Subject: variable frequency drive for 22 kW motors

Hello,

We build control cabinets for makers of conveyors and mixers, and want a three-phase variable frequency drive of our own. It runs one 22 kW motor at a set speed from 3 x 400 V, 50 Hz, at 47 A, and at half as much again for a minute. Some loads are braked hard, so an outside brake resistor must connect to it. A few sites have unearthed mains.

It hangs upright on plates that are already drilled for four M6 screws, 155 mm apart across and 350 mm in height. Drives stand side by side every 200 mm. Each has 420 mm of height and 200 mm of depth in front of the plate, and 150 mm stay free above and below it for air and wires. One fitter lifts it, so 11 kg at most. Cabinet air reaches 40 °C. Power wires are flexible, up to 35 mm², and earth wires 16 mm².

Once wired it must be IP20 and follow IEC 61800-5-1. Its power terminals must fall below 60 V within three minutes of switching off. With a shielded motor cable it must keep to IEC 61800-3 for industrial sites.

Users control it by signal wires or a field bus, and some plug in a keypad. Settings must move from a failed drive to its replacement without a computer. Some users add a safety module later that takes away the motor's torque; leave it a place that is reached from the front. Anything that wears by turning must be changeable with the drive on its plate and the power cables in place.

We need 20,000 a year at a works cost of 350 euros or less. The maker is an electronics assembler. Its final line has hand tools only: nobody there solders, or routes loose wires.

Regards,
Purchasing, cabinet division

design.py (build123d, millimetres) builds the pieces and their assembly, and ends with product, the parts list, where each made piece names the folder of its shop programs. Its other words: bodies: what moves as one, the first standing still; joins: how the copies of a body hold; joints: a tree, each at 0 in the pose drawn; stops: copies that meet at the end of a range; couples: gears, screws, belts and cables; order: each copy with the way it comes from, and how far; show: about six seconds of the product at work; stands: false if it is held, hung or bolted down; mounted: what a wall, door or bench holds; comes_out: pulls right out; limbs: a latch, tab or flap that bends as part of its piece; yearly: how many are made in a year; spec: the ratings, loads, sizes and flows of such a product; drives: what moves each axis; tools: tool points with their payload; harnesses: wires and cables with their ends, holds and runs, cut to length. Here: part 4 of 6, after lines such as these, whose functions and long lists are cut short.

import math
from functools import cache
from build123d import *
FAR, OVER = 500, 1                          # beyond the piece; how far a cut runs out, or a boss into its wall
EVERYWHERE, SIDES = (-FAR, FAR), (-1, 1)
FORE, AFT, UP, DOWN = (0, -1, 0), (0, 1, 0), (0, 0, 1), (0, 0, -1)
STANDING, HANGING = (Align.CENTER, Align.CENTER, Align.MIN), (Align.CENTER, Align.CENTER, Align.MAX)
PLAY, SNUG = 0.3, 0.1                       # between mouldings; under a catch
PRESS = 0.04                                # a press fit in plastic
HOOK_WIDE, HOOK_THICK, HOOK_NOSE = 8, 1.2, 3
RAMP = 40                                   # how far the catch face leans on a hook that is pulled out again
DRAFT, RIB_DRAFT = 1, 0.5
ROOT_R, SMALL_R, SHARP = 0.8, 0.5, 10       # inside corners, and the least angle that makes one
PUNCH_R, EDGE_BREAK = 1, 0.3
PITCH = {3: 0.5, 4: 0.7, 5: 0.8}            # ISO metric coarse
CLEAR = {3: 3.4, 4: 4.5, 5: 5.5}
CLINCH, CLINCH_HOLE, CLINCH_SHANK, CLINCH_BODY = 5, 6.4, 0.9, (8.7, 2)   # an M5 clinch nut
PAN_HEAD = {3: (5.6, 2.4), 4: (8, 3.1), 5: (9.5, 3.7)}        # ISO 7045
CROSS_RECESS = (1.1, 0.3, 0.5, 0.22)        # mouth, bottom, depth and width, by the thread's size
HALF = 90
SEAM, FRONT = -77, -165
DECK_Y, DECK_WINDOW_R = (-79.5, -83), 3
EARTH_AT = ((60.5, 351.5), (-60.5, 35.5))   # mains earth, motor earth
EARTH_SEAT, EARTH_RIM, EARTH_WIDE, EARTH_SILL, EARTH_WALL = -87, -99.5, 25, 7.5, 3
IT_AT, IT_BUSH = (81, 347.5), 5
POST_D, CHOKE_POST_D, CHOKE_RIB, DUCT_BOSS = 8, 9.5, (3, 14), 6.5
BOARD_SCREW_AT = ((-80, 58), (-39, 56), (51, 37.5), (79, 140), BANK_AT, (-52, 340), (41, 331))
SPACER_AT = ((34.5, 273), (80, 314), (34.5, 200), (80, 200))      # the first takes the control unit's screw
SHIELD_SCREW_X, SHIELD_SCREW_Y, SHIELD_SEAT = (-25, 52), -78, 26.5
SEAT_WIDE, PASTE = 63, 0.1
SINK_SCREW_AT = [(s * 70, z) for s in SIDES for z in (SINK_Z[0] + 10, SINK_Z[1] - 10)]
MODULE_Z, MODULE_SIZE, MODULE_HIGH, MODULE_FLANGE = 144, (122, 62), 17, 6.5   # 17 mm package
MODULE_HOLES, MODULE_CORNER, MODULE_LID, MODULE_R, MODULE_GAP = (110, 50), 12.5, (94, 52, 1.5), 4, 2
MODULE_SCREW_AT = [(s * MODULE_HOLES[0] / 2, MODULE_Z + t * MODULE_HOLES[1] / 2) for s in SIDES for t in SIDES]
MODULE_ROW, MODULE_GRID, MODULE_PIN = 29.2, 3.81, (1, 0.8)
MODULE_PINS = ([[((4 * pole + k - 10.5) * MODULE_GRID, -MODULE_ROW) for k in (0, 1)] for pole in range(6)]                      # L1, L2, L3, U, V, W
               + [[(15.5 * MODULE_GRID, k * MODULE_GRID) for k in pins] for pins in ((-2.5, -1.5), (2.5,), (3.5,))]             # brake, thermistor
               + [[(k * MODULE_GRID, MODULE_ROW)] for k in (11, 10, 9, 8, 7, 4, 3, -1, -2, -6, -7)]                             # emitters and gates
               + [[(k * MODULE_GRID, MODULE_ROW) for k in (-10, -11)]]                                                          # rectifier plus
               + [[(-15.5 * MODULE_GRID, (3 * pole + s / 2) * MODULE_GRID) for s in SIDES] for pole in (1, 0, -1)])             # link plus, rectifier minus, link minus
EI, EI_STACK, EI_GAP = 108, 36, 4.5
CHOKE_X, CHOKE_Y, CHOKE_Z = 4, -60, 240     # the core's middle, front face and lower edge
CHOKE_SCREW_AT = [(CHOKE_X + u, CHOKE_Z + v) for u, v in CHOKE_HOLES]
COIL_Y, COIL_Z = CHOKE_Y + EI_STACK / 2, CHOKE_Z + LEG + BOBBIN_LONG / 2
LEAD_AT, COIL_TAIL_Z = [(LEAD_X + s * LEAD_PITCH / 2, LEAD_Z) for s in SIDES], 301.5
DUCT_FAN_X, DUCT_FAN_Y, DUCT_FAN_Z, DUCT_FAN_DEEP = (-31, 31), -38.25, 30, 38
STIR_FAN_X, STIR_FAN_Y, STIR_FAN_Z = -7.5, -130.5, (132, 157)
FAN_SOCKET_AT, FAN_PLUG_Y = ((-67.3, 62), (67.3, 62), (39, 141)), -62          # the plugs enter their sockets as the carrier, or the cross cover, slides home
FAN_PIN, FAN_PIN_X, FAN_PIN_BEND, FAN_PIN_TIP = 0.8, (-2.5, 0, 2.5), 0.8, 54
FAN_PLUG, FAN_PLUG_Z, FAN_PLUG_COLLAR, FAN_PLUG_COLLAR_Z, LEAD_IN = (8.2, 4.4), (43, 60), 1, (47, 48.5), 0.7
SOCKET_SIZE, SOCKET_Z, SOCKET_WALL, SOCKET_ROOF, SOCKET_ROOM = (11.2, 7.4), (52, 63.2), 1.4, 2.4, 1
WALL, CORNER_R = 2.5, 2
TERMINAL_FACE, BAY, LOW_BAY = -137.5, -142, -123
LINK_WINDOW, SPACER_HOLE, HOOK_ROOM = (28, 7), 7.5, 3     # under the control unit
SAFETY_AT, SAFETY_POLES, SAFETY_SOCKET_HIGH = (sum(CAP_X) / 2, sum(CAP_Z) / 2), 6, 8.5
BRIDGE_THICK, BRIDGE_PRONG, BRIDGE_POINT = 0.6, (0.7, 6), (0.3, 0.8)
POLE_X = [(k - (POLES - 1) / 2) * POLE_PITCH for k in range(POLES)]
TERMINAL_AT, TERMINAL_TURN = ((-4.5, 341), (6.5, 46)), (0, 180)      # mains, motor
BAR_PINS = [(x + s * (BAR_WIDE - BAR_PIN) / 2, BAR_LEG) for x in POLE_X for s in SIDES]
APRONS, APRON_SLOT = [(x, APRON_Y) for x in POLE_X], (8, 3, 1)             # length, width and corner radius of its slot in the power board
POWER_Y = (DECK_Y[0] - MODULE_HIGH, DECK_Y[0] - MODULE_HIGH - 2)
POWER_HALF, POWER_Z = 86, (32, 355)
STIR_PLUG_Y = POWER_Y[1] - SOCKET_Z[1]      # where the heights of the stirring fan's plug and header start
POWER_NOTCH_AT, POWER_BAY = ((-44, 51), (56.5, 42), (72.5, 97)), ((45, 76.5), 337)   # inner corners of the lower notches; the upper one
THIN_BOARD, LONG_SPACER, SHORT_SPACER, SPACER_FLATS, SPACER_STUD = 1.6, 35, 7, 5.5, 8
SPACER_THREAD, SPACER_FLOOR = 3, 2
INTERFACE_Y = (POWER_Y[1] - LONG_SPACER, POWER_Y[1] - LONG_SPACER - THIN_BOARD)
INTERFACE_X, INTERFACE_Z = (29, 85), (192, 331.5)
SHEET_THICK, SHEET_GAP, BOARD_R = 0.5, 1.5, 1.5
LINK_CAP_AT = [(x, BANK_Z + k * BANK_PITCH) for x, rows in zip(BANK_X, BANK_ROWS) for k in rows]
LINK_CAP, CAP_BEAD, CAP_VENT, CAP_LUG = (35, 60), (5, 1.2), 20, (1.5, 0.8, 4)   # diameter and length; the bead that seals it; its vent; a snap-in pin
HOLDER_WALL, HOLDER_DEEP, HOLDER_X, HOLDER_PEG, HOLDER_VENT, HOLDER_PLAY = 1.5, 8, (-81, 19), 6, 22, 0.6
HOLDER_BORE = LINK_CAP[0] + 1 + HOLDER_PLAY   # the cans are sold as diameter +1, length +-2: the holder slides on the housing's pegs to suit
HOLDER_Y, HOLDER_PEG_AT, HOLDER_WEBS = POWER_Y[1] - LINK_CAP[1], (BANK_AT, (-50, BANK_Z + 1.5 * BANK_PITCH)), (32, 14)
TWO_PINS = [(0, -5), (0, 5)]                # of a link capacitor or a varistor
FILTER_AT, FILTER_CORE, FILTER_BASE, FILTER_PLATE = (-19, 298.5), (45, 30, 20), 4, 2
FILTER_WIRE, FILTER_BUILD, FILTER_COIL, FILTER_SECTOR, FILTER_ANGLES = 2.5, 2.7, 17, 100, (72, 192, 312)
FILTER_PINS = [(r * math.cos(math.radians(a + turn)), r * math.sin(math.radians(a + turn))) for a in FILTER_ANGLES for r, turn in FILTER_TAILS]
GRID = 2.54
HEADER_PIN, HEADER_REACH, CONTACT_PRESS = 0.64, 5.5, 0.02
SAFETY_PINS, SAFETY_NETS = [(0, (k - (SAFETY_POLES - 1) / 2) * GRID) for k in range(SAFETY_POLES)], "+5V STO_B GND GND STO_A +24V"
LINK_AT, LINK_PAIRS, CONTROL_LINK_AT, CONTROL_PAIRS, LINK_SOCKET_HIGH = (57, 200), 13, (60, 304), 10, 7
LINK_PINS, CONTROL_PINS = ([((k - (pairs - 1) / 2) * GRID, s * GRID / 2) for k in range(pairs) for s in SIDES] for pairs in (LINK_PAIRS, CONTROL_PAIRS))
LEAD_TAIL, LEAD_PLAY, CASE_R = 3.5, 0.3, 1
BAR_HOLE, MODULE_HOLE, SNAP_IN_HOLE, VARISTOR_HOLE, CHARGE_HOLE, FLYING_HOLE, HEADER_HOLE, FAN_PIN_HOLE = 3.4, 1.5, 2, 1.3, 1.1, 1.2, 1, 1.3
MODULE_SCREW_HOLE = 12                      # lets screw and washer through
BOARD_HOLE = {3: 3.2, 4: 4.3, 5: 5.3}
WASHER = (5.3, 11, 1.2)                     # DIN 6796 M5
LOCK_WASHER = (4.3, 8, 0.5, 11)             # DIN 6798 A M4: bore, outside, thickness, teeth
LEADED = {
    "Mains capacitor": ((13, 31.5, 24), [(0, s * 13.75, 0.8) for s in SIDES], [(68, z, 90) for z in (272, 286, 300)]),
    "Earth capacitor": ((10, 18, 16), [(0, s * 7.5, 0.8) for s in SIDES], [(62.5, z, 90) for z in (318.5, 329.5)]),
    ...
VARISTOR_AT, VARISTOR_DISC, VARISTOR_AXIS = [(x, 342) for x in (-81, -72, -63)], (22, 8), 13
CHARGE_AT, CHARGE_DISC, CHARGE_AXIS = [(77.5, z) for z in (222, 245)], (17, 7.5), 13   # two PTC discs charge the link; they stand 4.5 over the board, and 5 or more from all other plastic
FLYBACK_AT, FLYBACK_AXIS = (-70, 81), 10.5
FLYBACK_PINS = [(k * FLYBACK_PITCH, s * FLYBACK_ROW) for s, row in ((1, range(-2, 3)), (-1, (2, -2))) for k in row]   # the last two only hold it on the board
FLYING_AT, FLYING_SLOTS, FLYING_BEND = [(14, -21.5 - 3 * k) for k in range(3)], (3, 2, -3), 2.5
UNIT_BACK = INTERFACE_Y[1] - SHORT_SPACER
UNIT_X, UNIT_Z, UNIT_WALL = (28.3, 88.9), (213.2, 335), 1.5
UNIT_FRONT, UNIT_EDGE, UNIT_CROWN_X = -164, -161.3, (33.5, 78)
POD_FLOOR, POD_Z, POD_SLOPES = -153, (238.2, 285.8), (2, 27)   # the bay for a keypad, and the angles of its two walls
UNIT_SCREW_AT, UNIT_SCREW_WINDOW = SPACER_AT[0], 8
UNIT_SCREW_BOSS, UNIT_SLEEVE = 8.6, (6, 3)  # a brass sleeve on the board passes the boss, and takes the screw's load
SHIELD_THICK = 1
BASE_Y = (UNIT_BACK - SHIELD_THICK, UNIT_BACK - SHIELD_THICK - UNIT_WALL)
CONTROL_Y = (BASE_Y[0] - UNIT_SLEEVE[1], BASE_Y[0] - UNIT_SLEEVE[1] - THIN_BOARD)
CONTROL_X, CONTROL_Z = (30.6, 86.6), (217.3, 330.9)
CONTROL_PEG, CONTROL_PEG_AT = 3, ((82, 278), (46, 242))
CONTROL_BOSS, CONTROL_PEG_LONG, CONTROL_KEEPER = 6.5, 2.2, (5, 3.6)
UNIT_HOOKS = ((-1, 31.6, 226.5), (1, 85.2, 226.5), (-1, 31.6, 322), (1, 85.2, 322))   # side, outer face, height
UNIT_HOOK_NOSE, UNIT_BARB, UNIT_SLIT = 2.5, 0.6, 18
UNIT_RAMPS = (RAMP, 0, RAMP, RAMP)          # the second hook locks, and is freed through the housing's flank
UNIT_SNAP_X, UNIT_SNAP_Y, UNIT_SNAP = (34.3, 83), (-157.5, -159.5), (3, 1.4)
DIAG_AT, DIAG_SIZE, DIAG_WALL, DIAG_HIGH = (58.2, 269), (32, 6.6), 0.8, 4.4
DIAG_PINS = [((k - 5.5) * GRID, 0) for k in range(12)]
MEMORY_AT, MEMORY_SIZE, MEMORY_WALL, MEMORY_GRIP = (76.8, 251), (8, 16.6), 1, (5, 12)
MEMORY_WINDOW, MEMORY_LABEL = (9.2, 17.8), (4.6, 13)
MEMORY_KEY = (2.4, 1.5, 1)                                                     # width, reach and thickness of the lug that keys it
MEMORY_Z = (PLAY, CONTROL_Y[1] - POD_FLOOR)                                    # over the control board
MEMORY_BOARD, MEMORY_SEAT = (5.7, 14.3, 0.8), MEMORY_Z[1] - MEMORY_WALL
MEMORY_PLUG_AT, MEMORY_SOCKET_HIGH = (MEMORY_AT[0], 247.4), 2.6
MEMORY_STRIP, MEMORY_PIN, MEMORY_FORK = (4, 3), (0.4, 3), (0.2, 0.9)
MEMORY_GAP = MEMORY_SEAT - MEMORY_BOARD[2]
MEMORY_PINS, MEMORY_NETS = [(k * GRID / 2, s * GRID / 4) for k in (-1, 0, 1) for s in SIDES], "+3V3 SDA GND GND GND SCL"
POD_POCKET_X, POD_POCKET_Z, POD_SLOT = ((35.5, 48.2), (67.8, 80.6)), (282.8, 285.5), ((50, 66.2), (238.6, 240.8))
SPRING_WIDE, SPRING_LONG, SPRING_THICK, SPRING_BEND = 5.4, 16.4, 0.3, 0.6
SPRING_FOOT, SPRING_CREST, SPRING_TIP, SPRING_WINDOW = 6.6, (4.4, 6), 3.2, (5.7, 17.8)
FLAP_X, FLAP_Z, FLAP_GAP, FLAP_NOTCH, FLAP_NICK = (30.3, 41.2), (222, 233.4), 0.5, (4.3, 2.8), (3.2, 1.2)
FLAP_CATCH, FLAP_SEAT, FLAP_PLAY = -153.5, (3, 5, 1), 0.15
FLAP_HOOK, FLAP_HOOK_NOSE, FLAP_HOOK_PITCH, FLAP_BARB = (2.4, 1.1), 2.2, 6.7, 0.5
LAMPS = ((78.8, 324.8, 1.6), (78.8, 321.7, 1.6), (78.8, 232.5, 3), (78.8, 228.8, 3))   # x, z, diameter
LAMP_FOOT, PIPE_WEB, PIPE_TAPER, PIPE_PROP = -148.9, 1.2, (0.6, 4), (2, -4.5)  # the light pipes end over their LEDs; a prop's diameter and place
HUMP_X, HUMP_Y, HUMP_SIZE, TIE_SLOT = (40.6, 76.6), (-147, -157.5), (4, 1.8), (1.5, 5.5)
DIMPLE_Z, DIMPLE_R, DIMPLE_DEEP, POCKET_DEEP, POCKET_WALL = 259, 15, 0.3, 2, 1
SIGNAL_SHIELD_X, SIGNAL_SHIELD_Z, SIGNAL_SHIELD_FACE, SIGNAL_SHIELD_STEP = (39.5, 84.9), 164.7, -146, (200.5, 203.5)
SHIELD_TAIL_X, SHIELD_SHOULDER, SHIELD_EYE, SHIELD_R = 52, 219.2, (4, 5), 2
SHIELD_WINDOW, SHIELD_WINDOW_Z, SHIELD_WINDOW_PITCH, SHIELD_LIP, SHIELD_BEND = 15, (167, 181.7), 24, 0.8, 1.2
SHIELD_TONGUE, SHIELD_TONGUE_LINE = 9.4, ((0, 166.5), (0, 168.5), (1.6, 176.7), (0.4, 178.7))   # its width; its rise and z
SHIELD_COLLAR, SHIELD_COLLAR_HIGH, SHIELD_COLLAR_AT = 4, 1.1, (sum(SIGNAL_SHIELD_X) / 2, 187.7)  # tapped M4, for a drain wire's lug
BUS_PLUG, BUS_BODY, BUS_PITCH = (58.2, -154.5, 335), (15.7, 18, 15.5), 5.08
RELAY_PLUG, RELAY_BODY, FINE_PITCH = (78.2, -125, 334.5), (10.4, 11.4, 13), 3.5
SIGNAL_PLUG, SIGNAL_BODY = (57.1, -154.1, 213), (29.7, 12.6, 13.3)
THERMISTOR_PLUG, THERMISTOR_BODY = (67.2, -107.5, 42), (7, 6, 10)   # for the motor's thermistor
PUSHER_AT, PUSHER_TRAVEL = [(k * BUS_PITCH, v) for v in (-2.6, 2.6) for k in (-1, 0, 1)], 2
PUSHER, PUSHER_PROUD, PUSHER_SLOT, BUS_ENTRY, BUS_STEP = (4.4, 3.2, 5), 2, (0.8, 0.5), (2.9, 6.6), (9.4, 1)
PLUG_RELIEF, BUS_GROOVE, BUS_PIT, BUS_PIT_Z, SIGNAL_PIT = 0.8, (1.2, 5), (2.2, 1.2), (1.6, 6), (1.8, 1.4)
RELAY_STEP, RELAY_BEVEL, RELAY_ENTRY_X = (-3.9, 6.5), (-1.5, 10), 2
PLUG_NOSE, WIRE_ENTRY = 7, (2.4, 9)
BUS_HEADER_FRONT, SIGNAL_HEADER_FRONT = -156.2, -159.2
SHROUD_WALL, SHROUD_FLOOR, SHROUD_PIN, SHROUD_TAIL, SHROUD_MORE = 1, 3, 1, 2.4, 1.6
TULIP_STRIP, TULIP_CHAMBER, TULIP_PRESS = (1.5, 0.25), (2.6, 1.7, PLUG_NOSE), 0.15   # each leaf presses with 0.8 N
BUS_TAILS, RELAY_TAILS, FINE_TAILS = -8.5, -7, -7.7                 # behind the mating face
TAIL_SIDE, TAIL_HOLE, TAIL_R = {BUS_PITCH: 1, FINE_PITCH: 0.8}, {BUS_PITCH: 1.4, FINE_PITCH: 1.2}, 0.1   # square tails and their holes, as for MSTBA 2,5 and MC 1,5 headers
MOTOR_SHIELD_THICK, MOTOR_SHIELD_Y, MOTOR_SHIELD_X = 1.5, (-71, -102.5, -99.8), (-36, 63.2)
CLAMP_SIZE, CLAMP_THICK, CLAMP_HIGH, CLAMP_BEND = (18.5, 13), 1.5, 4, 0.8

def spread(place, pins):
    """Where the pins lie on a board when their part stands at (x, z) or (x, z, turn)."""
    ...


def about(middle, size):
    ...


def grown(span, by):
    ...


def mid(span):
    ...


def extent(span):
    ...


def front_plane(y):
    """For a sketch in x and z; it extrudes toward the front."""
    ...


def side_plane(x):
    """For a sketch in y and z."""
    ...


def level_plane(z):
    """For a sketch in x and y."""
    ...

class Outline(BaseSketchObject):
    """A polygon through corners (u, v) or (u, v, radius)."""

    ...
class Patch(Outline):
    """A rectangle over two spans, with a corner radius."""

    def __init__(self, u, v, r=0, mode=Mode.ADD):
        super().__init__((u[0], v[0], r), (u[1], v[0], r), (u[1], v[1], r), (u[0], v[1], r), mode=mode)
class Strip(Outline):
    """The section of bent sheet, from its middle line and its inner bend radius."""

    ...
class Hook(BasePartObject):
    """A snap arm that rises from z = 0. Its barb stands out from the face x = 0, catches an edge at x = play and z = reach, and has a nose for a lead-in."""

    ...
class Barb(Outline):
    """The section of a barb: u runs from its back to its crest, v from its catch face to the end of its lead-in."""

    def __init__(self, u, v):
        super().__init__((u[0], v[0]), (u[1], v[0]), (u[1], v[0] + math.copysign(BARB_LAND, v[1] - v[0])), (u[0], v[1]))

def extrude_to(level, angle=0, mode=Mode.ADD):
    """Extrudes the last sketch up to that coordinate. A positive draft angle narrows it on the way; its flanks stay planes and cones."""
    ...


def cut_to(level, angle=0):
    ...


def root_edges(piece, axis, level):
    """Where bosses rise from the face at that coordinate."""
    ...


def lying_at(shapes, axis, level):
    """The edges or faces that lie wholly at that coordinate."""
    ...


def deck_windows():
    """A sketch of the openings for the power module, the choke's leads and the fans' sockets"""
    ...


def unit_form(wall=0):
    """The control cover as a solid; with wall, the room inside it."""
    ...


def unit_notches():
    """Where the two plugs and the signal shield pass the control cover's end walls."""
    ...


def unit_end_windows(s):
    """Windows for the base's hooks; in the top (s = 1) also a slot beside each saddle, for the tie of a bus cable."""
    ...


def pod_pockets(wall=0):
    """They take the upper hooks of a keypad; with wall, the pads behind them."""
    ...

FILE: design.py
def board_keepers():
    """Two tubes pass over the base's pegs and hold the control board down"""
    outside, bore = CONTROL_KEEPER
    with BuildPart() as tubes:
        with BuildSketch(front_plane(CONTROL_Y[1])), Locations(*CONTROL_PEG_AT):
            Circle(outside / 2)
            Circle(bore / 2, mode=Mode.SUBTRACT)
        extrude_to(UNIT_FRONT, -RIB_DRAFT)
        add(unit_form(OVER), mode=Mode.INTERSECT)
    return tubes.part

def make_control_cover():
    back, (seat_wide, seat_high, seat_thick) = UNIT_EDGE + UNIT_WALL, FLAP_SEAT
    with BuildPart() as cover:
        add(unit_form())
        add(unit_form(UNIT_WALL), mode=Mode.SUBTRACT)
        add(board_keepers())
        # Two saddles on top for the bus cables
        with BuildSketch(*[side_plane(x) for x in HUMP_X]):
            with BuildLine():
                ends = [(y, UNIT_Z[1] - PLAY) for y in HUMP_Y]
                ThreePointArc(ends[0], (mid(HUMP_Y), UNIT_Z[1] + HUMP_SIZE[1]), ends[1])
                Line(*ends)
            make_face()
        extrude(amount=HUMP_SIZE[0] / 2, both=True)
        add([unit_notches(), *map(unit_end_windows, SIDES)], mode=Mode.SUBTRACT)
        # The keypad's bay: pockets and a slot for its hooks; windows for the socket, the memory module and the earth screw with its spring
        add(pod_pockets(POCKET_WALL))
        add(pod_pockets(), mode=Mode.SUBTRACT)
        with Locations((mid(UNIT_X), POD_FLOOR + DIMPLE_DEEP - DIMPLE_R, DIMPLE_Z)):
            Sphere(DIMPLE_R, mode=Mode.SUBTRACT)
        with BuildSketch(front_plane(POD_FLOOR)):
            Patch(*POD_SLOT, EDGE_BREAK)
            for at, size in ((DIAG_AT, [side + 2 * PLAY for side in DIAG_SIZE]), (MEMORY_AT, MEMORY_WINDOW), (UNIT_SCREW_AT, SPRING_WINDOW)):
                with Locations(at):
                    RectangleRounded(*size, EDGE_BREAK)
            with Locations(UNIT_SCREW_AT):
                Circle(UNIT_SCREW_WINDOW / 2)
        cut_to(POD_FLOOR + UNIT_WALL + SMALL_R)
        with BuildSketch(front_plane(POD_FLOOR + UNIT_WALL)), Locations((MEMORY_AT[0], MEMORY_AT[1] - MEMORY_WINDOW[1] / 2)):
            RectangleRounded(MEMORY_KEY[0], 2 * MEMORY_KEY[1], EDGE_BREAK)
        extrude(amount=-MEMORY_KEY[2])
        # The lower face: the switch flap's window, two walls that its hooks catch on, a notch for the screwdriver, and holes for the lamps
        with BuildSketch(front_plane(UNIT_FRONT)):
            Patch(FLAP_X, FLAP_Z)
        cut_to(back)
        with BuildSketch(front_plane(back)):
            for s, z in zip(SIDES, grown(FLAP_Z, FLAP_PLAY - FLAP_GAP)):
                Patch((UNIT_X[0] + OVER, FLAP_X[1]), (z, z + s * HOOK_THICK))
        extrude_to(FLAP_CATCH, RIB_DRAFT)
        with BuildSketch(front_plane(UNIT_FRONT)):
            Patch(about(mid(FLAP_X), FLAP_NOTCH[0]), (FLAP_Z[1] - FLAP_GAP, FLAP_Z[1] + FLAP_NOTCH[1]))
            for x, z, d in LAMPS:
                with Locations((x, z)):
                    Circle(d / 2)
        cut_to(FLAP_CATCH)
        with BuildSketch(front_plane(back)), Locations(*[(x, mid(FLAP_Z)) for x in FLAP_X]):   # the flap's seats
            Rectangle(seat_wide, seat_high)
        extrude_to(back + seat_thick, DRAFT)
    return cover.part


def make_control_base():
    """Carries the control board, snaps into the cover and hooks into the housing"""
    (back, front), high = BASE_Y, grown(UNIT_Z, -UNIT_WALL - PLAY)
    with BuildPart() as base:
        with BuildSketch(front_plane(back)):
            Patch(grown(UNIT_X, -UNIT_WALL - 2 * SNUG), high, SMALL_R)
            with Locations(CONTROL_LINK_AT):
                RectangleRounded(*LINK_WINDOW, ROOT_R, mode=Mode.SUBTRACT)
            for s, face, z in UNIT_HOOKS:   # a notch before each short hook, and a slit behind it that lets it rock
                Patch((face, face + s * HOOK_ROOM), about(z, HOOK_WIDE), mode=Mode.SUBTRACT)
                Patch((face - s * HOOK_THICK, face - s * 2 * HOOK_THICK), about(z, UNIT_SLIT), SMALL_R, Mode.SUBTRACT)
        extrude_to(front)
        # Three bosses for the board, two of them with locating pegs; a peg behind keeps the signal shield from turning
        for places, d, start, end in (([UNIT_SCREW_AT], UNIT_SCREW_BOSS, front, CONTROL_Y[0]), (CONTROL_PEG_AT, CONTROL_BOSS, front, CONTROL_Y[0]),
                                      (CONTROL_PEG_AT, CONTROL_PEG - 2 * SNUG, CONTROL_Y[0], CONTROL_Y[0] - CONTROL_PEG_LONG), (CONTROL_PEG_AT[1:], CONTROL_PEG, back, UNIT_BACK)):
            with BuildSketch(front_plane(start)), Locations(*places):
                Circle(d / 2)
            extrude_to(end)
        with Locations(front_plane(back)), Locations(UNIT_SCREW_AT):
            Hole((UNIT_SLEEVE[0] + PLAY) / 2)
        with Locations(*[Plane((x, front, z), (0, 0, s), FORE) for x in UNIT_SNAP_X for s, z in zip(SIDES, high)]):
            Hook(*UNIT_SNAP, front - UNIT_SNAP_Y[0] + SNUG, extent(UNIT_SNAP_Y) - 2 * SNUG)
        for (s, face, z), ramp in zip(UNIT_HOOKS, UNIT_RAMPS):
            with Locations(Plane((face, back, z), (s, 0, 0), AFT)):
                Hook(HOOK_WIDE, HOOK_THICK, BAY + WALL + SNUG - back, UNIT_HOOK_NOSE, UNIT_BARB, ramp)
    return base.part


def make_switch_flap():
    """Covers the switches that set the bus address; it is levered out at its nick."""
    high, back = grown(FLAP_Z, -FLAP_GAP), UNIT_EDGE + UNIT_WALL
    with BuildPart() as flap:
        with BuildSketch(front_plane(UNIT_EDGE)):
            Patch(grown(FLAP_X, -FLAP_GAP), high)
            with Locations(*[(mid(FLAP_X), z) for z in high]):
                RectangleRounded(FLAP_NICK[0], 2 * FLAP_NICK[1], EDGE_BREAK, mode=Mode.SUBTRACT)
        extrude_to(back)
        with Locations(*[Plane((x, back, z), (0, 0, s), AFT) for x in about(mid(FLAP_X), FLAP_HOOK_PITCH) for s, z in zip(SIDES, high)]):
            Hook(*FLAP_HOOK, FLAP_CATCH + SNUG - back, FLAP_HOOK_NOSE, FLAP_BARB, RAMP, FLAP_PLAY)
        fillet(lying_at(flap.edges(), Axis.Y, back).filter_by(lambda edge: abs(edge.length - FLAP_HOOK[0]) < SNUG).sort_by(Axis.Z)[2:-2], EDGE_BREAK)
    return flap.part


def light_pipe(lamps, face, taper):
    """Two rods from the LEDs through the cover's face, which is z = 0; the web between them bears on its back, and a prop on the board"""
    (_, upper, d), (_, lower, _) = lamps
    pitch, back, (prop, aside) = upper - lower, -UNIT_WALL - PIPE_WEB, PIPE_PROP
    with BuildPart() as pipe:
        with BuildSketch(level_plane(-UNIT_WALL)):
            SlotCenterToCenter(pitch, d + PIPE_WEB, rotation=90)
            SlotCenterPoint((aside / 2, 0), (aside, 0), prop)
        extrude_to(back)
        with BuildSketch(level_plane(back)), Locations((aside, 0)):
            Circle(prop / 2)
        extrude_to(face - CONTROL_Y[1] + SNUG, DRAFT)
        for start, end, angle in ((0, back, 0), (back, face - LAMP_FOOT, taper)):
            with BuildSketch(level_plane(start)), GridLocations(0, pitch, 1, 2):
                Circle(d / 2 - SNUG)
            extrude_to(end, angle)
    return pipe.part


def make_bus_light_pipe():
    return light_pipe(LAMPS[:2], UNIT_FRONT, PIPE_TAPER[0])


def make_status_light_pipe():
    return light_pipe(LAMPS[2:], UNIT_EDGE, PIPE_TAPER[1])


def memory_grips():
    """Notches for the fingernails; the mould reaches the barbs through them."""
    with BuildPart() as grips:
        with BuildSketch(level_plane(MEMORY_GAP)):
            Patch((MEMORY_GRIP[0] / 2, MEMORY_SIZE[0]), about(0, MEMORY_GRIP[1]), EDGE_BREAK)
            mirror(about=Plane.YZ)
        extrude_to(MEMORY_Z[1])
    return grips.part


def memory_notch():
    """It passes the control cover's key; turned round, the module stays 3.5 proud"""
    with BuildPart() as notch:
        with BuildSketch(level_plane(MEMORY_Z[1] - UNIT_WALL + SNUG)):
            Patch(about(0, MEMORY_KEY[0] + 2 * PLAY), (-MEMORY_SIZE[1], 0))
        extrude_to(0, -DRAFT)
    return notch.part


def make_memory_case():
    """The plug-in store of the drive's settings; its board snaps in under two barbs."""
    inside, (waist, long) = [size - 2 * MEMORY_WALL for size in MEMORY_SIZE], MEMORY_GRIP
    with BuildPart() as case:
        with BuildSketch(level_plane(MEMORY_Z[0])):
            RectangleRounded(*MEMORY_SIZE, SMALL_R)
        extrude_to(MEMORY_Z[1], RIB_DRAFT)
        with BuildSketch():
            RectangleRounded(*inside, SMALL_R)
        cut_to(MEMORY_SEAT, RIB_DRAFT)
        add([memory_grips(), memory_notch()], mode=Mode.SUBTRACT)
        with BuildSketch(Plane.XZ):
            Barb((inside[0] / 2, waist / 2), (MEMORY_GAP, MEMORY_WALL))
            mirror(about=Plane.YZ)
        extrude(amount=long / 8, both=True)
    return case.part


def signal_shield_lines():
    """The middle lines (y, z) of the plate and of a tongue."""
    behind, face, (low, high) = UNIT_BACK - SHIELD_THICK / 2, SIGNAL_SHIELD_FACE + SHIELD_THICK / 2, SIGNAL_SHIELD_STEP
    return ([(behind, UNIT_SCREW_AT[1] + SHIELD_EYE[1]), (behind, high), (face, low), (face, SIGNAL_SHIELD_Z)],
            [(face - rise, z) for rise, z in SHIELD_TONGUE_LINE])


def signal_shield_outline():
    (left, right), eye, (low, high), r = SIGNAL_SHIELD_X, UNIT_SCREW_AT[0] - SHIELD_EYE[0], about(UNIT_SCREW_AT[1], 2 * SHIELD_EYE[1]), SHIELD_R
    return [(SHIELD_TAIL_X, high, r), (SHIELD_TAIL_X, SHIELD_SHOULDER, r), (right, SHIELD_SHOULDER, PUNCH_R), (right, SIGNAL_SHIELD_Z, PUNCH_R),
            (left, SIGNAL_SHIELD_Z, PUNCH_R), (left, low, r), (eye, low, r), (eye, high, r)]


def signal_shield_holes():
    return [(UNIT_SCREW_AT, CLEAR[3]), (CONTROL_PEG_AT[1], BOARD_HOLE[CONTROL_PEG])]


def make_signal_shield():
    """Two tongues take the shields of the signal cables; a tail behind the control unit leads to the earth screw."""
    (plate, tongue), t, middles = signal_shield_lines(), SHIELD_THICK, about(mid(SIGNAL_SHIELD_X), SHIELD_WINDOW_PITCH)
    with BuildPart() as shield:
        with BuildSketch(Plane.YZ):
            Strip(plate, t, SHIELD_BEND)
        extrude_to(HALF)
        with BuildSketch(front_plane(SIGNAL_SHIELD_FACE)), Locations(SHIELD_COLLAR_AT):
            Circle((SHIELD_COLLAR + t) / 2)
        extrude(amount=SHIELD_COLLAR_HIGH)
        with BuildSketch(Plane.XZ):
            Outline(*signal_shield_outline())
            for at, d in (*signal_shield_holes(), (SHIELD_COLLAR_AT, SHIELD_COLLAR)):
                with Locations(at):
                    Circle(d / 2, mode=Mode.SUBTRACT)
            for x in middles:
                Patch(about(x, SHIELD_WINDOW), SHIELD_WINDOW_Z, SMALL_R, Mode.SUBTRACT)
                Patch(about(x, SHIELD_TONGUE), about(SHIELD_WINDOW_Z[1], 2 * SHIELD_LIP), EDGE_BREAK)
        extrude_to(FRONT, mode=Mode.INTERSECT)
        with BuildSketch(*[side_plane(x) for x in middles]):
            Strip(tongue, t, SHIELD_BEND)
        extrude(amount=SHIELD_TONGUE / 2, both=True)
    return shield.part


def spring_line():
    half = [(SPRING_FOOT / 2, SPRING_THICK / 2), SPRING_CREST, (SPRING_LONG / 2, SPRING_TIP)]
    return [(-v, w) for v, w in half[::-1]] + half


def make_earth_spring():
    """Earths a keypad that is plugged into the bay."""
    with BuildPart() as spring:
        with BuildSketch(Plane.YZ):
            Strip(spring_line(), SPRING_THICK, SPRING_BEND)
        extrude(amount=SPRING_WIDE / 2, both=True)
        Hole(BOARD_HOLE[3] / 2)
    return spring.part


# ---------------------------------------------------------------- Boards: X and Y are the drive's x and z

def bare_board(corners, thick, holes, slots=()):
    """holes: (diameter, places); slots: (length, width and corner radius, places)."""
    with BuildPart() as board:
        with BuildSketch():
            Outline(*[(*corner, BOARD_R) for corner in corners])
            for d, places in holes:
                with Locations(*places):
                    Circle(d / 2, mode=Mode.SUBTRACT)
            for size, places in slots:
                with Locations(*places):
                    RectangleRounded(*size, mode=Mode.SUBTRACT)
        extrude(amount=thick)
    return board.part


def power_outline():
    """Notched for both earth bosses, the thermistor plug and the safety module's slot."""
    (low, high), w = POWER_Z, POWER_HALF
    (earth_x, earth_z), (plug_x, plug_z), (slot_x, slot_z) = POWER_NOTCH_AT
    (left, right), floor = POWER_BAY
    return [(-w, earth_z), (earth_x, earth_z), (earth_x, low), (plug_x, low), (plug_x, plug_z), (slot_x, plug_z), (slot_x, slot_z), (w, slot_z),
            (w, high), (right, high), (right, floor), (left, floor), (left, high), (-w, high)]


def thermistor_tails():
    return spread((*THERMISTOR_PLUG[::2], 180), THERMISTOR_HEADER[3])


def make_power_board():
    return bare_board(power_outline(), POWER_Y[0] - POWER_Y[1], [
        (BOARD_HOLE[4], [*BOARD_SCREW_AT, IT_AT]), (BOARD_HOLE[3], SPACER_AT), (BOARD_HOLE[5], LEAD_AT), (MODULE_SCREW_HOLE, MODULE_SCREW_AT),
        *[(BAR_HOLE, spread((*at, turn), BAR_PINS)) for at, turn in zip(TERMINAL_AT, TERMINAL_TURN)],
        *[(MODULE_HOLE, spread((0, MODULE_Z), pins)) for pins in MODULE_PINS],
        *[(SNAP_IN_HOLE, spread(at, TWO_PINS)) for at in LINK_CAP_AT], *[(VARISTOR_HOLE, spread(at, TWO_PINS)) for at in VARISTOR_AT],
        *[(CHARGE_HOLE, spread(at, TWO_PINS)) for at in CHARGE_AT], (FLYING_HOLE, spread(FLYBACK_AT, FLYING_AT)),
        (FILTER_WIRE + LEAD_PLAY, spread(FILTER_AT, FILTER_PINS)), (FAN_PIN_HOLE, [(x + u, z) for x, z in FAN_SOCKET_AT for u in FAN_PIN_X]), (TAIL_HOLE[FINE_PITCH], thermistor_tails()),
        (HEADER_HOLE, spread(LINK_AT, LINK_PINS) + spread(FLYBACK_AT, FLYBACK_PINS) + spread(SAFETY_AT, SAFETY_PINS)),
        *[(pin[2] + LEAD_PLAY, [spread(place, [pin])[0] for place in places]) for _, pins, places in LEADED.values() for pin in pins]],
        [(APRON_SLOT, spread((*at, turn), APRONS)) for at, turn in zip(TERMINAL_AT, TERMINAL_TURN)])


def rectangle(x, z):
    return [(x[0], z[0]), (x[1], z[0]), (x[1], z[1]), (x[0], z[1])]


def header_tails():
    """Where the tails of the relay, bus and signal headers pass their boards."""
    return (spread(RELAY_PLUG[::2], RELAY_HEADER[3]), spread(BUS_PLUG[::2], BUS_HEADER[3]), spread((*SIGNAL_PLUG[::2], 180), SIGNAL_HEADER[3]))


def make_interface_board():
    relay, _, _ = header_tails()
    return bare_board(rectangle(INTERFACE_X, INTERFACE_Z), THIN_BOARD, [(BOARD_HOLE[3], SPACER_AT), (TAIL_HOLE[FINE_PITCH], relay)])


def make_control_board():
    _, bus, signal = header_tails()
    return bare_board(rectangle(CONTROL_X, CONTROL_Z), THIN_BOARD,
                      [(BOARD_HOLE[3], [UNIT_SCREW_AT]), (CONTROL_PEG, CONTROL_PEG_AT), (TAIL_HOLE[BUS_PITCH], bus), (TAIL_HOLE[FINE_PITCH], signal)])


def make_memory_board():
    wide, long, thick = MEMORY_BOARD
    return bare_board(rectangle(about(0, wide), about(0, long)), thick, [])


def make_insulating_sheet():
    """Lies on the deck, behind the power board."""
    corners = [*power_outline()[:-6], (POWER_HALF, POWER_BAY[1]), *power_outline()[-3:]]
    with BuildPart() as sheet:
        with BuildSketch(front_plane(DECK_Y[1])):
            Outline(*[(*corner, BOARD_R) for corner in corners])
            add(deck_windows(), mode=Mode.SUBTRACT)
            for places, d in (((*BOARD_SCREW_AT, *SPACER_AT), POST_D), (SINK_SCREW_AT, WASHER[1])):
                with Locations(*places):
                    Circle(d / 2 + SHEET_GAP, mode=Mode.SUBTRACT)
            for s, (x, z) in zip(SIDES, BOARD_SCREW_AT[::2]):   # the corners beyond these two posts
                Patch((x, s * FAR), (0, z), mode=Mode.SUBTRACT)
        extrude(amount=SHEET_THICK)
    return sheet.part


def make_capacitor_holder():
    """Cups the tops of the eight cans, which end at z = 0, against shaking; their vents stay free. Two pegs of the housing enter its webs."""
    outside = HOLDER_BORE / 2 + HOLDER_WALL
    with BuildPart() as holder:
        with BuildSketch(level_plane(HOLDER_WALL)) as cups:
            with Locations(*LINK_CAP_AT):
                Circle(outside)
            Patch(HOLDER_X, EVERYWHERE, mode=Mode.INTERSECT)
            fillet([v for v in cups.vertices() if sum(math.dist(at, (v.X, v.Y)) < outside + SNUG for at in LINK_CAP_AT) > 1], ROOT_R)
        extrude_to(-HOLDER_DEEP, DRAFT)
        with BuildSketch():
            for at, d in zip(HOLDER_PEG_AT, HOLDER_WEBS):
                with Locations(at):
                    Circle(d / 2)
        extrude(amount=HOLDER_WALL)
        with BuildPart(mode=Mode.SUBTRACT) as bores:
            with BuildSketch(), Locations(*LINK_CAP_AT):
                Circle(HOLDER_BORE / 2)
            extrude_to(-HOLDER_DEEP, -DRAFT)
            fillet(lying_at(bores.edges(), Axis.Z, 0), ROOT_R)
        with Locations(*LINK_CAP_AT):
            Hole(HOLDER_VENT / 2)
        with Locations(*HOLDER_PEG_AT):
            Hole((HOLDER_PEG + HOLDER_PLAY) / 2)
    return holder.part


# ---------------------------------------------------------------- Bought parts: they stand on z = 0

def make_screw(d, length):
    """ISO 7045, with its cross recess."""
    (across, high), (mouth, bottom, deep, wide) = PAN_HEAD[d], (d * share for share in CROSS_RECESS)
    with BuildPart() as screw:
        Cylinder(across / 2, high, align=STANDING)
        fillet(screw.edges().sort_by(Axis.Z)[-1], high / 2)
        Cylinder(d / 2, length, align=HANGING)
        chamfer(screw.edges().sort_by(Axis.Z)[0], 0.75 * PITCH[d])
        with BuildSketch(Plane.XZ, Plane.YZ):
            Outline(*[(u, high) for u in about(0, mouth)], *[(-u, high - deep) for u in about(0, bottom)])
        extrude(amount=wide / 2, both=True, mode=Mode.SUBTRACT)
    return screw.part


def make_spacer(length):
    """M3, male and female."""
    with BuildPart() as spacer:
        with BuildSketch():
            RegularPolygon(SPACER_FLATS / 2, 6, major_radius=False)
        extrude(amount=length)
        Cylinder(SPACER_THREAD / 2, SPACER_STUD, align=HANGING)
        with Locations((0, 0, length)):
            Hole(SPACER_THREAD / 2, spacer_thread(length))
    return spacer.part


def spacer_thread(length):
    return min(length - SPACER_FLOOR, SPACER_STUD)


def make_sleeve(across, bore, long):
    with BuildPart() as sleeve:
        Cylinder(across / 2, long, align=STANDING)
        Hole(bore / 2)
    return sleeve.part


def make_conical_washer():
    """Dished as bought, and drawn pressed flat"""
    bore, across, thick = WASHER
    with BuildPart() as washer:
        with BuildSketch():
            Circle(across / 2)
            Circle(bore / 2, mode=Mode.SUBTRACT)
        extrude(amount=thick)
    return washer.part


def make_lock_washer():
    """Its twisted teeth bite through to bare metal; drawn pressed flat"""
    bore, across, thick, teeth = LOCK_WASHER
    with BuildPart() as washer:
        with BuildSketch():
            Circle(across / 2)
            Circle(bore / 2, mode=Mode.SUBTRACT)
            with PolarLocations(across / 2, teeth):
                Rectangle((across - bore) / 2, thick, mode=Mode.SUBTRACT)
        extrude(amount=thick)
    return washer.part


def make_clinch_nut():
    with BuildPart() as nut:
        Cylinder(CLINCH_BODY[0] / 2, CLINCH_BODY[1], align=STANDING)
        Cylinder(CLINCH_HOLE / 2, CLINCH_SHANK, align=HANGING)
        Hole(CLINCH / 2)
    return nut.part


def module_base():
    with BuildSketch() as base:
        RectangleRounded(*MODULE_SIZE, MODULE_R)
        with GridLocations(*MODULE_HOLES, 2, 2):
            Circle(CLEAR[5] / 2, mode=Mode.SUBTRACT)
    return base.sketch


def make_thermal_paste():
    base = module_base()
    with BuildPart() as paste:
        extrude(base, amount=-PASTE)
    return paste.part


def make_power_module():
    """Rectifier, brake chopper, inverter and thermistor on one copper base."""
    base = module_base()
    with BuildPart() as module:
        extrude(base, amount=MODULE_HIGH)
        with BuildSketch(level_plane(MODULE_FLANGE)):
            with GridLocations(*MODULE_HOLES, 2, 2):
                Rectangle(MODULE_CORNER, MODULE_CORNER)
        extrude(amount=MODULE_HIGH, mode=Mode.SUBTRACT)
        with BuildSketch(level_plane(MODULE_HIGH)):
            RectangleRounded(*MODULE_LID[:2], MODULE_R / 2)
        extrude(amount=-MODULE_LID[2], mode=Mode.SUBTRACT)
        with BuildSketch(level_plane(MODULE_HIGH)):
            with Locations(*sum(MODULE_PINS, [])):
                Rectangle(*MODULE_PIN)
        extrude(amount=LEAD_TAIL)
    return module.part


def make_link_capacitor():
    d, long = LINK_CAP
    with BuildPart() as capacitor:
        Cylinder(d / 2, long, align=STANDING)
        fillet(capacitor.edges().filter_by(GeomType.CIRCLE), CAP_BEAD[1])
        with Locations((0, 0, CAP_BEAD[0])):
            Torus(d / 2, CAP_BEAD[1], mode=Mode.SUBTRACT)
        with BuildSketch(level_plane(long)):
            with PolarLocations(CAP_VENT / 4, 3):
                SlotCenterToCenter(CAP_VENT / 2, 2 * PLAY)
        extrude(amount=-PLAY, mode=Mode.SUBTRACT)
        with BuildSketch():
            with Locations(*TWO_PINS):
                Rectangle(*CAP_LUG[:2])
        extrude(amount=-CAP_LUG[2])
    return capacitor.part


def make_leaded(name):
    """A part in a plain case."""
    (wide, long, high), pins, _ = LEADED[name]
    with BuildPart() as leaded:
        with BuildSketch():
            RectangleRounded(wide, long, CASE_R)
        extrude(amount=high)
        for x, y, d in pins:
            with Locations((x, y)):
                Cylinder(d / 2, LEAD_TAIL, align=HANGING)
    return leaded.part


def make_supply_fuse():
    (d, long, _), pins, _ = LEADED["Supply fuse"]
    r, end = d / 2, long / 2
    with BuildPart() as fuse:
        with BuildSketch(level_plane(r)):
            Outline((0, 0), (r - EDGE_BREAK, 0), (r - EDGE_BREAK, end - d), (r, end - d), (r, end), (0, end))
            mirror(about=Plane.XZ)
        revolve(axis=Axis((0, 0, r), AFT))
        for x, y, wire in pins:
            with Locations((x, y, OVER)):
                Cylinder(wire / 2, LEAD_TAIL + OVER, align=HANGING)
    return fuse.part


def leaded_disc(across, thick, axis, hole):
    """A coated ceramic disc that stands on edge on its two wires."""
    with BuildPart() as disc:
        with BuildSketch(Plane.YZ), Locations((0, axis)):
            Circle(across / 2)
        extrude(amount=thick / 2, both=True)
        fillet(disc.edges().filter_by(GeomType.CIRCLE), thick / 3)
        with BuildSketch(level_plane(axis)), Locations(*TWO_PINS):
            Circle((hole - LEAD_PLAY) / 2)
        extrude_to(-LEAD_TAIL)
    return disc.part


def make_varistor():
    return leaded_disc(*VARISTOR_DISC, VARISTOR_AXIS, VARISTOR_HOLE)


def make_charge_resistor():
    """On a shorted link it heats past its switching point in a fraction of a second, and then holds the current to a few mA."""
    return leaded_disc(*CHARGE_DISC, CHARGE_AXIS, CHARGE_HOLE)


def make_pin_header(pins, high, tail):
    """Two rows of square pins."""
    with BuildPart() as header:
        with BuildSketch():
            Rectangle(len(pins) / 2 * GRID, 2 * GRID)
        extrude(amount=high)
        with BuildSketch(level_plane(-tail)):
            with Locations(*pins):
                Rectangle(HEADER_PIN, HEADER_PIN)
        extrude(amount=tail + high + HEADER_REACH)
    return header.part


def make_socket_strip(pins):
    """Its contacts press on two faces of each pin."""
    with BuildPart() as socket:
        with BuildSketch():
            Rectangle(len(pins) / 2 * GRID + HEADER_PIN, 2 * GRID)
        extrude(amount=LINK_SOCKET_HIGH)
        with BuildSketch(level_plane(LINK_SOCKET_HIGH)):
            with Locations(*pins):
                Rectangle(HEADER_PIN + PLAY, HEADER_PIN - PRESS)
        extrude(amount=-HEADER_REACH - PLAY, mode=Mode.SUBTRACT)
    return socket.part


def make_safety_socket():
    """One row; its contacts press on both faces of the bridge's prongs."""
    with BuildPart() as socket:
        Box(GRID, SAFETY_POLES * GRID, SAFETY_SOCKET_HIGH, align=STANDING)
        with BuildSketch(level_plane(SAFETY_SOCKET_HIGH)), Locations(*SAFETY_PINS):
            Rectangle(BRIDGE_THICK - PRESS, BRIDGE_PRONG[0] + PLAY)
        extrude(amount=-BRIDGE_PRONG[1], mode=Mode.SUBTRACT)
        chamfer(root_edges(socket, Axis.Z, SAFETY_SOCKET_HIGH), LEAD_IN)
        with Locations(*SAFETY_PINS):
            Box(HEADER_PIN, HEADER_PIN, LEAD_TAIL, align=HANGING)
    return socket.part


def make_fan_plug():
    """Crimped on a fan's lead; its contacts press on two faces of each pin."""
    with BuildPart() as plug:
        for by, (low, high) in ((0, FAN_PLUG_Z), (FAN_PLUG_COLLAR, FAN_PLUG_COLLAR_Z)):
            with BuildSketch(level_plane(low)):
                RectangleRounded(*[size + 2 * by for size in FAN_PLUG], CASE_R)
            extrude_to(high)
        chamfer(plug.edges().group_by(Axis.Z)[-1], LEAD_IN)
        with BuildSketch(level_plane(FAN_PLUG_Z[1])), Locations(*[(x, 0) for x in FAN_PIN_X]):
            Rectangle(FAN_PIN + PLAY, FAN_PIN - PRESS)
        cut_to(FAN_PIN_TIP - OVER)
    return plug.part


def make_fan_header():
    """Stands on the power board; its shroud leads the stirring fan's plug onto the pins."""
    mouth, foot = SOCKET_Z
    with BuildPart() as header:
        with BuildSketch(level_plane(mouth)):
            RectangleRounded(*SOCKET_SIZE, SMALL_R)
        extrude_to(foot)
        with BuildSketch(level_plane(mouth)):
            RectangleRounded(*[size - 2 * SOCKET_WALL for size in SOCKET_SIZE], SMALL_R)
        cut_to(foot - SOCKET_ROOF)
        chamfer(root_edges(header, Axis.Z, mouth), LEAD_IN)
        with BuildSketch(level_plane(FAN_PIN_TIP)), Locations(*[(x, 0) for x in FAN_PIN_X]):
            Rectangle(FAN_PIN, FAN_PIN)
        extrude_to(foot + LEAD_TAIL)
    return header.part


def make_square_pin(side, long):
    with BuildPart() as pin:
        Box(side, side, long, align=STANDING)
        chamfer(pin.edges().group_by(Axis.Z)[-1], side / 5)
    return pin.part


def memory_strip(high, chamber):
    with BuildPart() as body:
        with BuildSketch():
            Rectangle(*MEMORY_STRIP)
            with Locations(*MEMORY_PINS):
                Rectangle(*chamber, mode=Mode.SUBTRACT)
        extrude(amount=high)
    return body.part


def make_memory_header():
    return memory_strip(MEMORY_GAP - MEMORY_SOCKET_HIGH, (MEMORY_PIN[0], MEMORY_PIN[0] - CONTACT_PRESS))


def make_memory_socket():
    return memory_strip(MEMORY_SOCKET_HIGH, (MEMORY_PIN[0] + SNUG, MEMORY_FORK[1] - CONTACT_PRESS))

def make_memory_contact():
    """A fork that grips the pin."""
    side, long = MEMORY_PIN
    with BuildPart() as fork:
        Box(*MEMORY_FORK, MEMORY_SOCKET_HIGH, align=STANDING)
        with BuildSketch(level_plane(MEMORY_GAP - long - SNUG)):
            Rectangle(side, side - PRESS)
        extrude(amount=long, mode=Mode.SUBTRACT)
    return fork.part


def make_diagnostic_socket():
    with BuildPart() as socket:
        with BuildSketch():
            Rectangle(*DIAG_SIZE)
            with Locations(*DIAG_PINS):
                Rectangle(HEADER_PIN, HEADER_PIN - CONTACT_PRESS, mode=Mode.SUBTRACT)
        extrude(amount=DIAG_HIGH)
        with BuildSketch(level_plane(DIAG_WALL)):
            Rectangle(*[size - 2 * DIAG_WALL for size in DIAG_SIZE])
        extrude(amount=DIAG_HIGH, mode=Mode.SUBTRACT)
    return socket.part


# Each plug's header: width, span in y (ending at its board), pins (x, y), solder tails (x, z), pitch. The mating face is z = 0.
BUS_HEADER = (BUS_BODY[0] + SHROUD_MORE, (BUS_HEADER_FRONT - BUS_PLUG[1], CONTROL_Y[1] - BUS_PLUG[1]),
              PUSHER_AT[3:], [(x, BUS_TAILS) for x, _ in PUSHER_AT[3:]], BUS_PITCH)
RELAY_HEADER = (RELAY_BODY[0] + 2 * PLAY, (RELAY_BODY[1] / 2 + SHROUD_WALL, INTERFACE_Y[0] - RELAY_PLUG[1]),
                [(0, k * FINE_PITCH) for k in (-1, 0, 1)], [(k * FINE_PITCH, RELAY_TAILS) for k in (-1, 0, 1)], FINE_PITCH)
SIGNAL_HEADER = (SIGNAL_BODY[0] + SHROUD_MORE, (SIGNAL_HEADER_FRONT - SIGNAL_PLUG[1], CONTROL_Y[1] - SIGNAL_PLUG[1]),
                 *[[((k - 3.5) * FINE_PITCH, v) for k in range(8) for v in rows] for rows in (about(0, FINE_PITCH), about(FINE_TAILS, GRID))], FINE_PITCH)
THERMISTOR_HEADER = (THERMISTOR_BODY[0] + SHROUD_MORE, (-THERMISTOR_BODY[1] / 2 - SHROUD_WALL, POWER_Y[1] - THERMISTOR_PLUG[1]),
                     *[[(x, v) for x in about(0, FINE_PITCH)] for v in (0, FINE_TAILS)], FINE_PITCH)


def plug_nose(wide, deep, pins, *_):
    """The part of a plug that enters its header; its contacts grip the pins."""
    with BuildPart() as nose:
        with BuildSketch():
            Patch(*[grown(span, -SHROUD_WALL - SNUG / 2) for span in (about(0, wide), deep)])
        extrude(amount=-PLUG_NOSE)
        with Locations(*pins):
            Hole((SHROUD_PIN - PRESS) / 2, PLUG_NOSE)
    return nose.part


def make_header(wide, deep, pins, tails, pitch):
    """A shrouded header that lies on its board."""
    with BuildPart() as header:
        with BuildSketch():
            Patch(about(0, wide), deep)
        extrude_to(-PLUG_NOSE - SHROUD_FLOOR)
        with BuildSketch():
            Patch(about(0, wide - 2 * SHROUD_WALL), grown(deep, -SHROUD_WALL))
        cut_to(-PLUG_NOSE)
        with Locations(*[(*at, -PLUG_NOSE) for at in pins]):
            Cylinder(SHROUD_PIN / 2, PLUG_NOSE - SHROUD_PIN / 2, align=STANDING)
        with BuildSketch(front_plane(deep[1])), Locations(*tails):
            RectangleRounded(TAIL_SIDE[pitch], TAIL_SIDE[pitch], TAIL_R)
        extrude_to(deep[1] + math.copysign(SHROUD_TAIL, deep[1]))
    return header.part


def make_bus_plug():
    """The pushers stand on a ridge between the two rows of wire entries."""
    (wide, deep, high), (ridge, step), (entry, row) = BUS_BODY, BUS_STEP, BUS_ENTRY
    with BuildPart() as plug:
        Box(wide, deep, high - step, align=STANDING)
        Box(wide, ridge, high, align=STANDING)
        add(plug_nose(*BUS_HEADER))
        with BuildSketch(level_plane(high)), Locations(*PUSHER_AT):
            Rectangle(PUSHER[0] + SNUG, PUSHER[1] + SNUG)
        cut_to(high + PUSHER_PROUD - PUSHER[2] - PUSHER_TRAVEL)
        with Locations((0, 0, high - step)), GridLocations(BUS_PITCH, 2 * row, 3, 2):
            Hole(entry / 2, WIRE_ENTRY[1])
        with BuildSketch(front_plane(-deep / 2)):
            with GridLocations(BUS_PITCH, 0, 2, 1):
                Patch(about(0, BUS_GROOVE[0]), (BUS_GROOVE[1], high))
            with GridLocations(BUS_PITCH, 0, 3, 1), Locations(*[(0, z) for z in BUS_PIT_Z]):
                Rectangle(*BUS_PIT)
        cut_to(PLUG_RELIEF - deep / 2)
    return plug.part


def make_bus_pusher():
    with BuildPart() as pusher:
        with BuildSketch(level_plane(PUSHER_PROUD)):
            RectangleRounded(*PUSHER[:2], SMALL_R)
        extrude(amount=-PUSHER[2])
        with Locations((0, 0, PUSHER_PROUD)):
            Box(PUSHER[0], *PUSHER_SLOT, align=HANGING, mode=Mode.SUBTRACT)
    return pusher.part


def make_relay_plug():
    (wide, deep, high), (step_x, step_z), (bevel_x, bevel_z) = RELAY_BODY, RELAY_STEP, RELAY_BEVEL
    with BuildPart() as plug:
        with BuildSketch(Plane.XZ):
            Outline((-wide / 2, 0), (wide / 2, 0), (wide / 2, high), (bevel_x, high), (step_x, bevel_z), (step_x, step_z), (-wide / 2, step_z))
        extrude(amount=deep / 2, both=True)
        add(plug_nose(RELAY_HEADER[0], about(0, deep + 2 * SHROUD_WALL), RELAY_HEADER[2]))
        with Locations(*[(RELAY_ENTRY_X, y, high) for _, y in RELAY_HEADER[2]]):
            Hole(WIRE_ENTRY[0] / 2, WIRE_ENTRY[1])
    return plug.part


def make_signal_plug():
    (wide, deep, high), pins = SIGNAL_BODY, SIGNAL_HEADER[2]
    with BuildPart() as plug:
        Box(wide, deep, high, align=STANDING)
        add(plug_nose(*SIGNAL_HEADER))
        with Locations(*pins):
            Box(*TULIP_CHAMBER, align=HANGING, mode=Mode.SUBTRACT)
        with Locations(*[(x, 2 * y, high) for x, y in pins]):
            Hole(WIRE_ENTRY[0] / 2, WIRE_ENTRY[1])
        with BuildSketch(front_plane(-deep / 2)), Locations(*[(x, SIGNAL_PIT[1]) for x, _ in pins[::2]]):
            Rectangle(*SIGNAL_PIT)
        cut_to(PLUG_RELIEF - deep / 2)
    return plug.part


def make_signal_contact():
    """A tulip of bent strip, which lies on the floor of its chamber and grips a pin"""
    (wide, t), long = TULIP_STRIP, TULIP_CHAMBER[2]
    half = [((TULIP_CHAMBER[0] - t) / 2, -t / 2), ((TULIP_CHAMBER[0] - t) / 2, -long / 4), ((SHROUD_PIN + t) / 2 - TULIP_PRESS, -long * 3 / 4), (SHROUD_PIN - TULIP_PRESS, t - long)]
    with BuildPart() as tulip:
        with BuildSketch(Plane.XZ):
            Strip([(-x, z) for x, z in half[::-1]] + half, t, t)
        extrude(amount=wide / 2, both=True)
    return tulip.part


def make_thermistor_plug():
    wide, deep, high = THERMISTOR_BODY
    with BuildPart() as plug:
        Box(wide, deep, high, align=STANDING)
        add(plug_nose(THERMISTOR_HEADER[0], about(0, deep + 2 * SHROUD_WALL), THERMISTOR_HEADER[2]))
        with Locations(*[(*at, high) for at in THERMISTOR_HEADER[2]]):
            Hole(WIRE_ENTRY[0] / 2, WIRE_ENTRY[1])
    return plug.part


# ---------------------------------------------------------------- Assembly

def facing_front(at, y, turn=0):
    """Places a piece at (x, z) and the depth y, with its z toward the front."""
    return Location((at[0], y, at[1]), (90, 0, turn))


def facing_back(at, y):
    return Location((at[0], y, at[1]), (-90, 0, 0))


TERMINAL_PLACES = [facing_front(at, POWER_Y[1], turn) for at, turn in zip(TERMINAL_AT, TERMINAL_TURN)]
POLE_PLACES = [place * Pos(x, 0, 0) for place in TERMINAL_PLACES for x in POLE_X]
FAN_PLACES = [Pos(x, DUCT_FAN_Y, DUCT_FAN_Z) for x in DUCT_FAN_X] + [Pos(STIR_FAN_X, STIR_FAN_Y, STIR_FAN_Z[0])]
FAN_PLUG_PLACES = [Pos(x, FAN_PLUG_Y, 0) for x, _ in FAN_SOCKET_AT[:2]] + [facing_back(FAN_SOCKET_AT[2], STIR_PLUG_Y)]
PUSHER_PLACES = [Pos(BUS_PLUG) * Pos(x, y, BUS_BODY[2]) for x, y in PUSHER_AT]
SHIELD_SCREW_PLACES = [Location((x, SHIELD_SCREW_Y, SHIELD_SEAT - MOTOR_SHIELD_THICK), (180, 0, 0)) for x in SHIELD_SCREW_X]
WASHER_SEATS = {"sink": (facing_front, SINK_SCREW_AT, DECK_Y[1]), "module": (facing_front, MODULE_SCREW_AT, DECK_Y[0] - MODULE_FLANGE), "lead": (facing_front, LEAD_AT, POWER_Y[1]),
                "choke": (facing_back, CHOKE_SCREW_AT, CHOKE_Y + EI_STACK), "earth": (facing_front, EARTH_AT, EARTH_SEAT - CLAMP_HIGH)}
WASHER_PLACES = [(name, facing(at, y)) for name, (facing, places, y) in WASHER_SEATS.items() for at in places]

if __name__ == "__main__":
    choke = facing_front((CHOKE_X, CHOKE_Z), COIL_Y)
    coil = Pos(CHOKE_X, COIL_Y, COIL_Z)
    ring, flyback = facing_front(FILTER_AT, POWER_Y[1]), facing_front(FLYBACK_AT, POWER_Y[1])
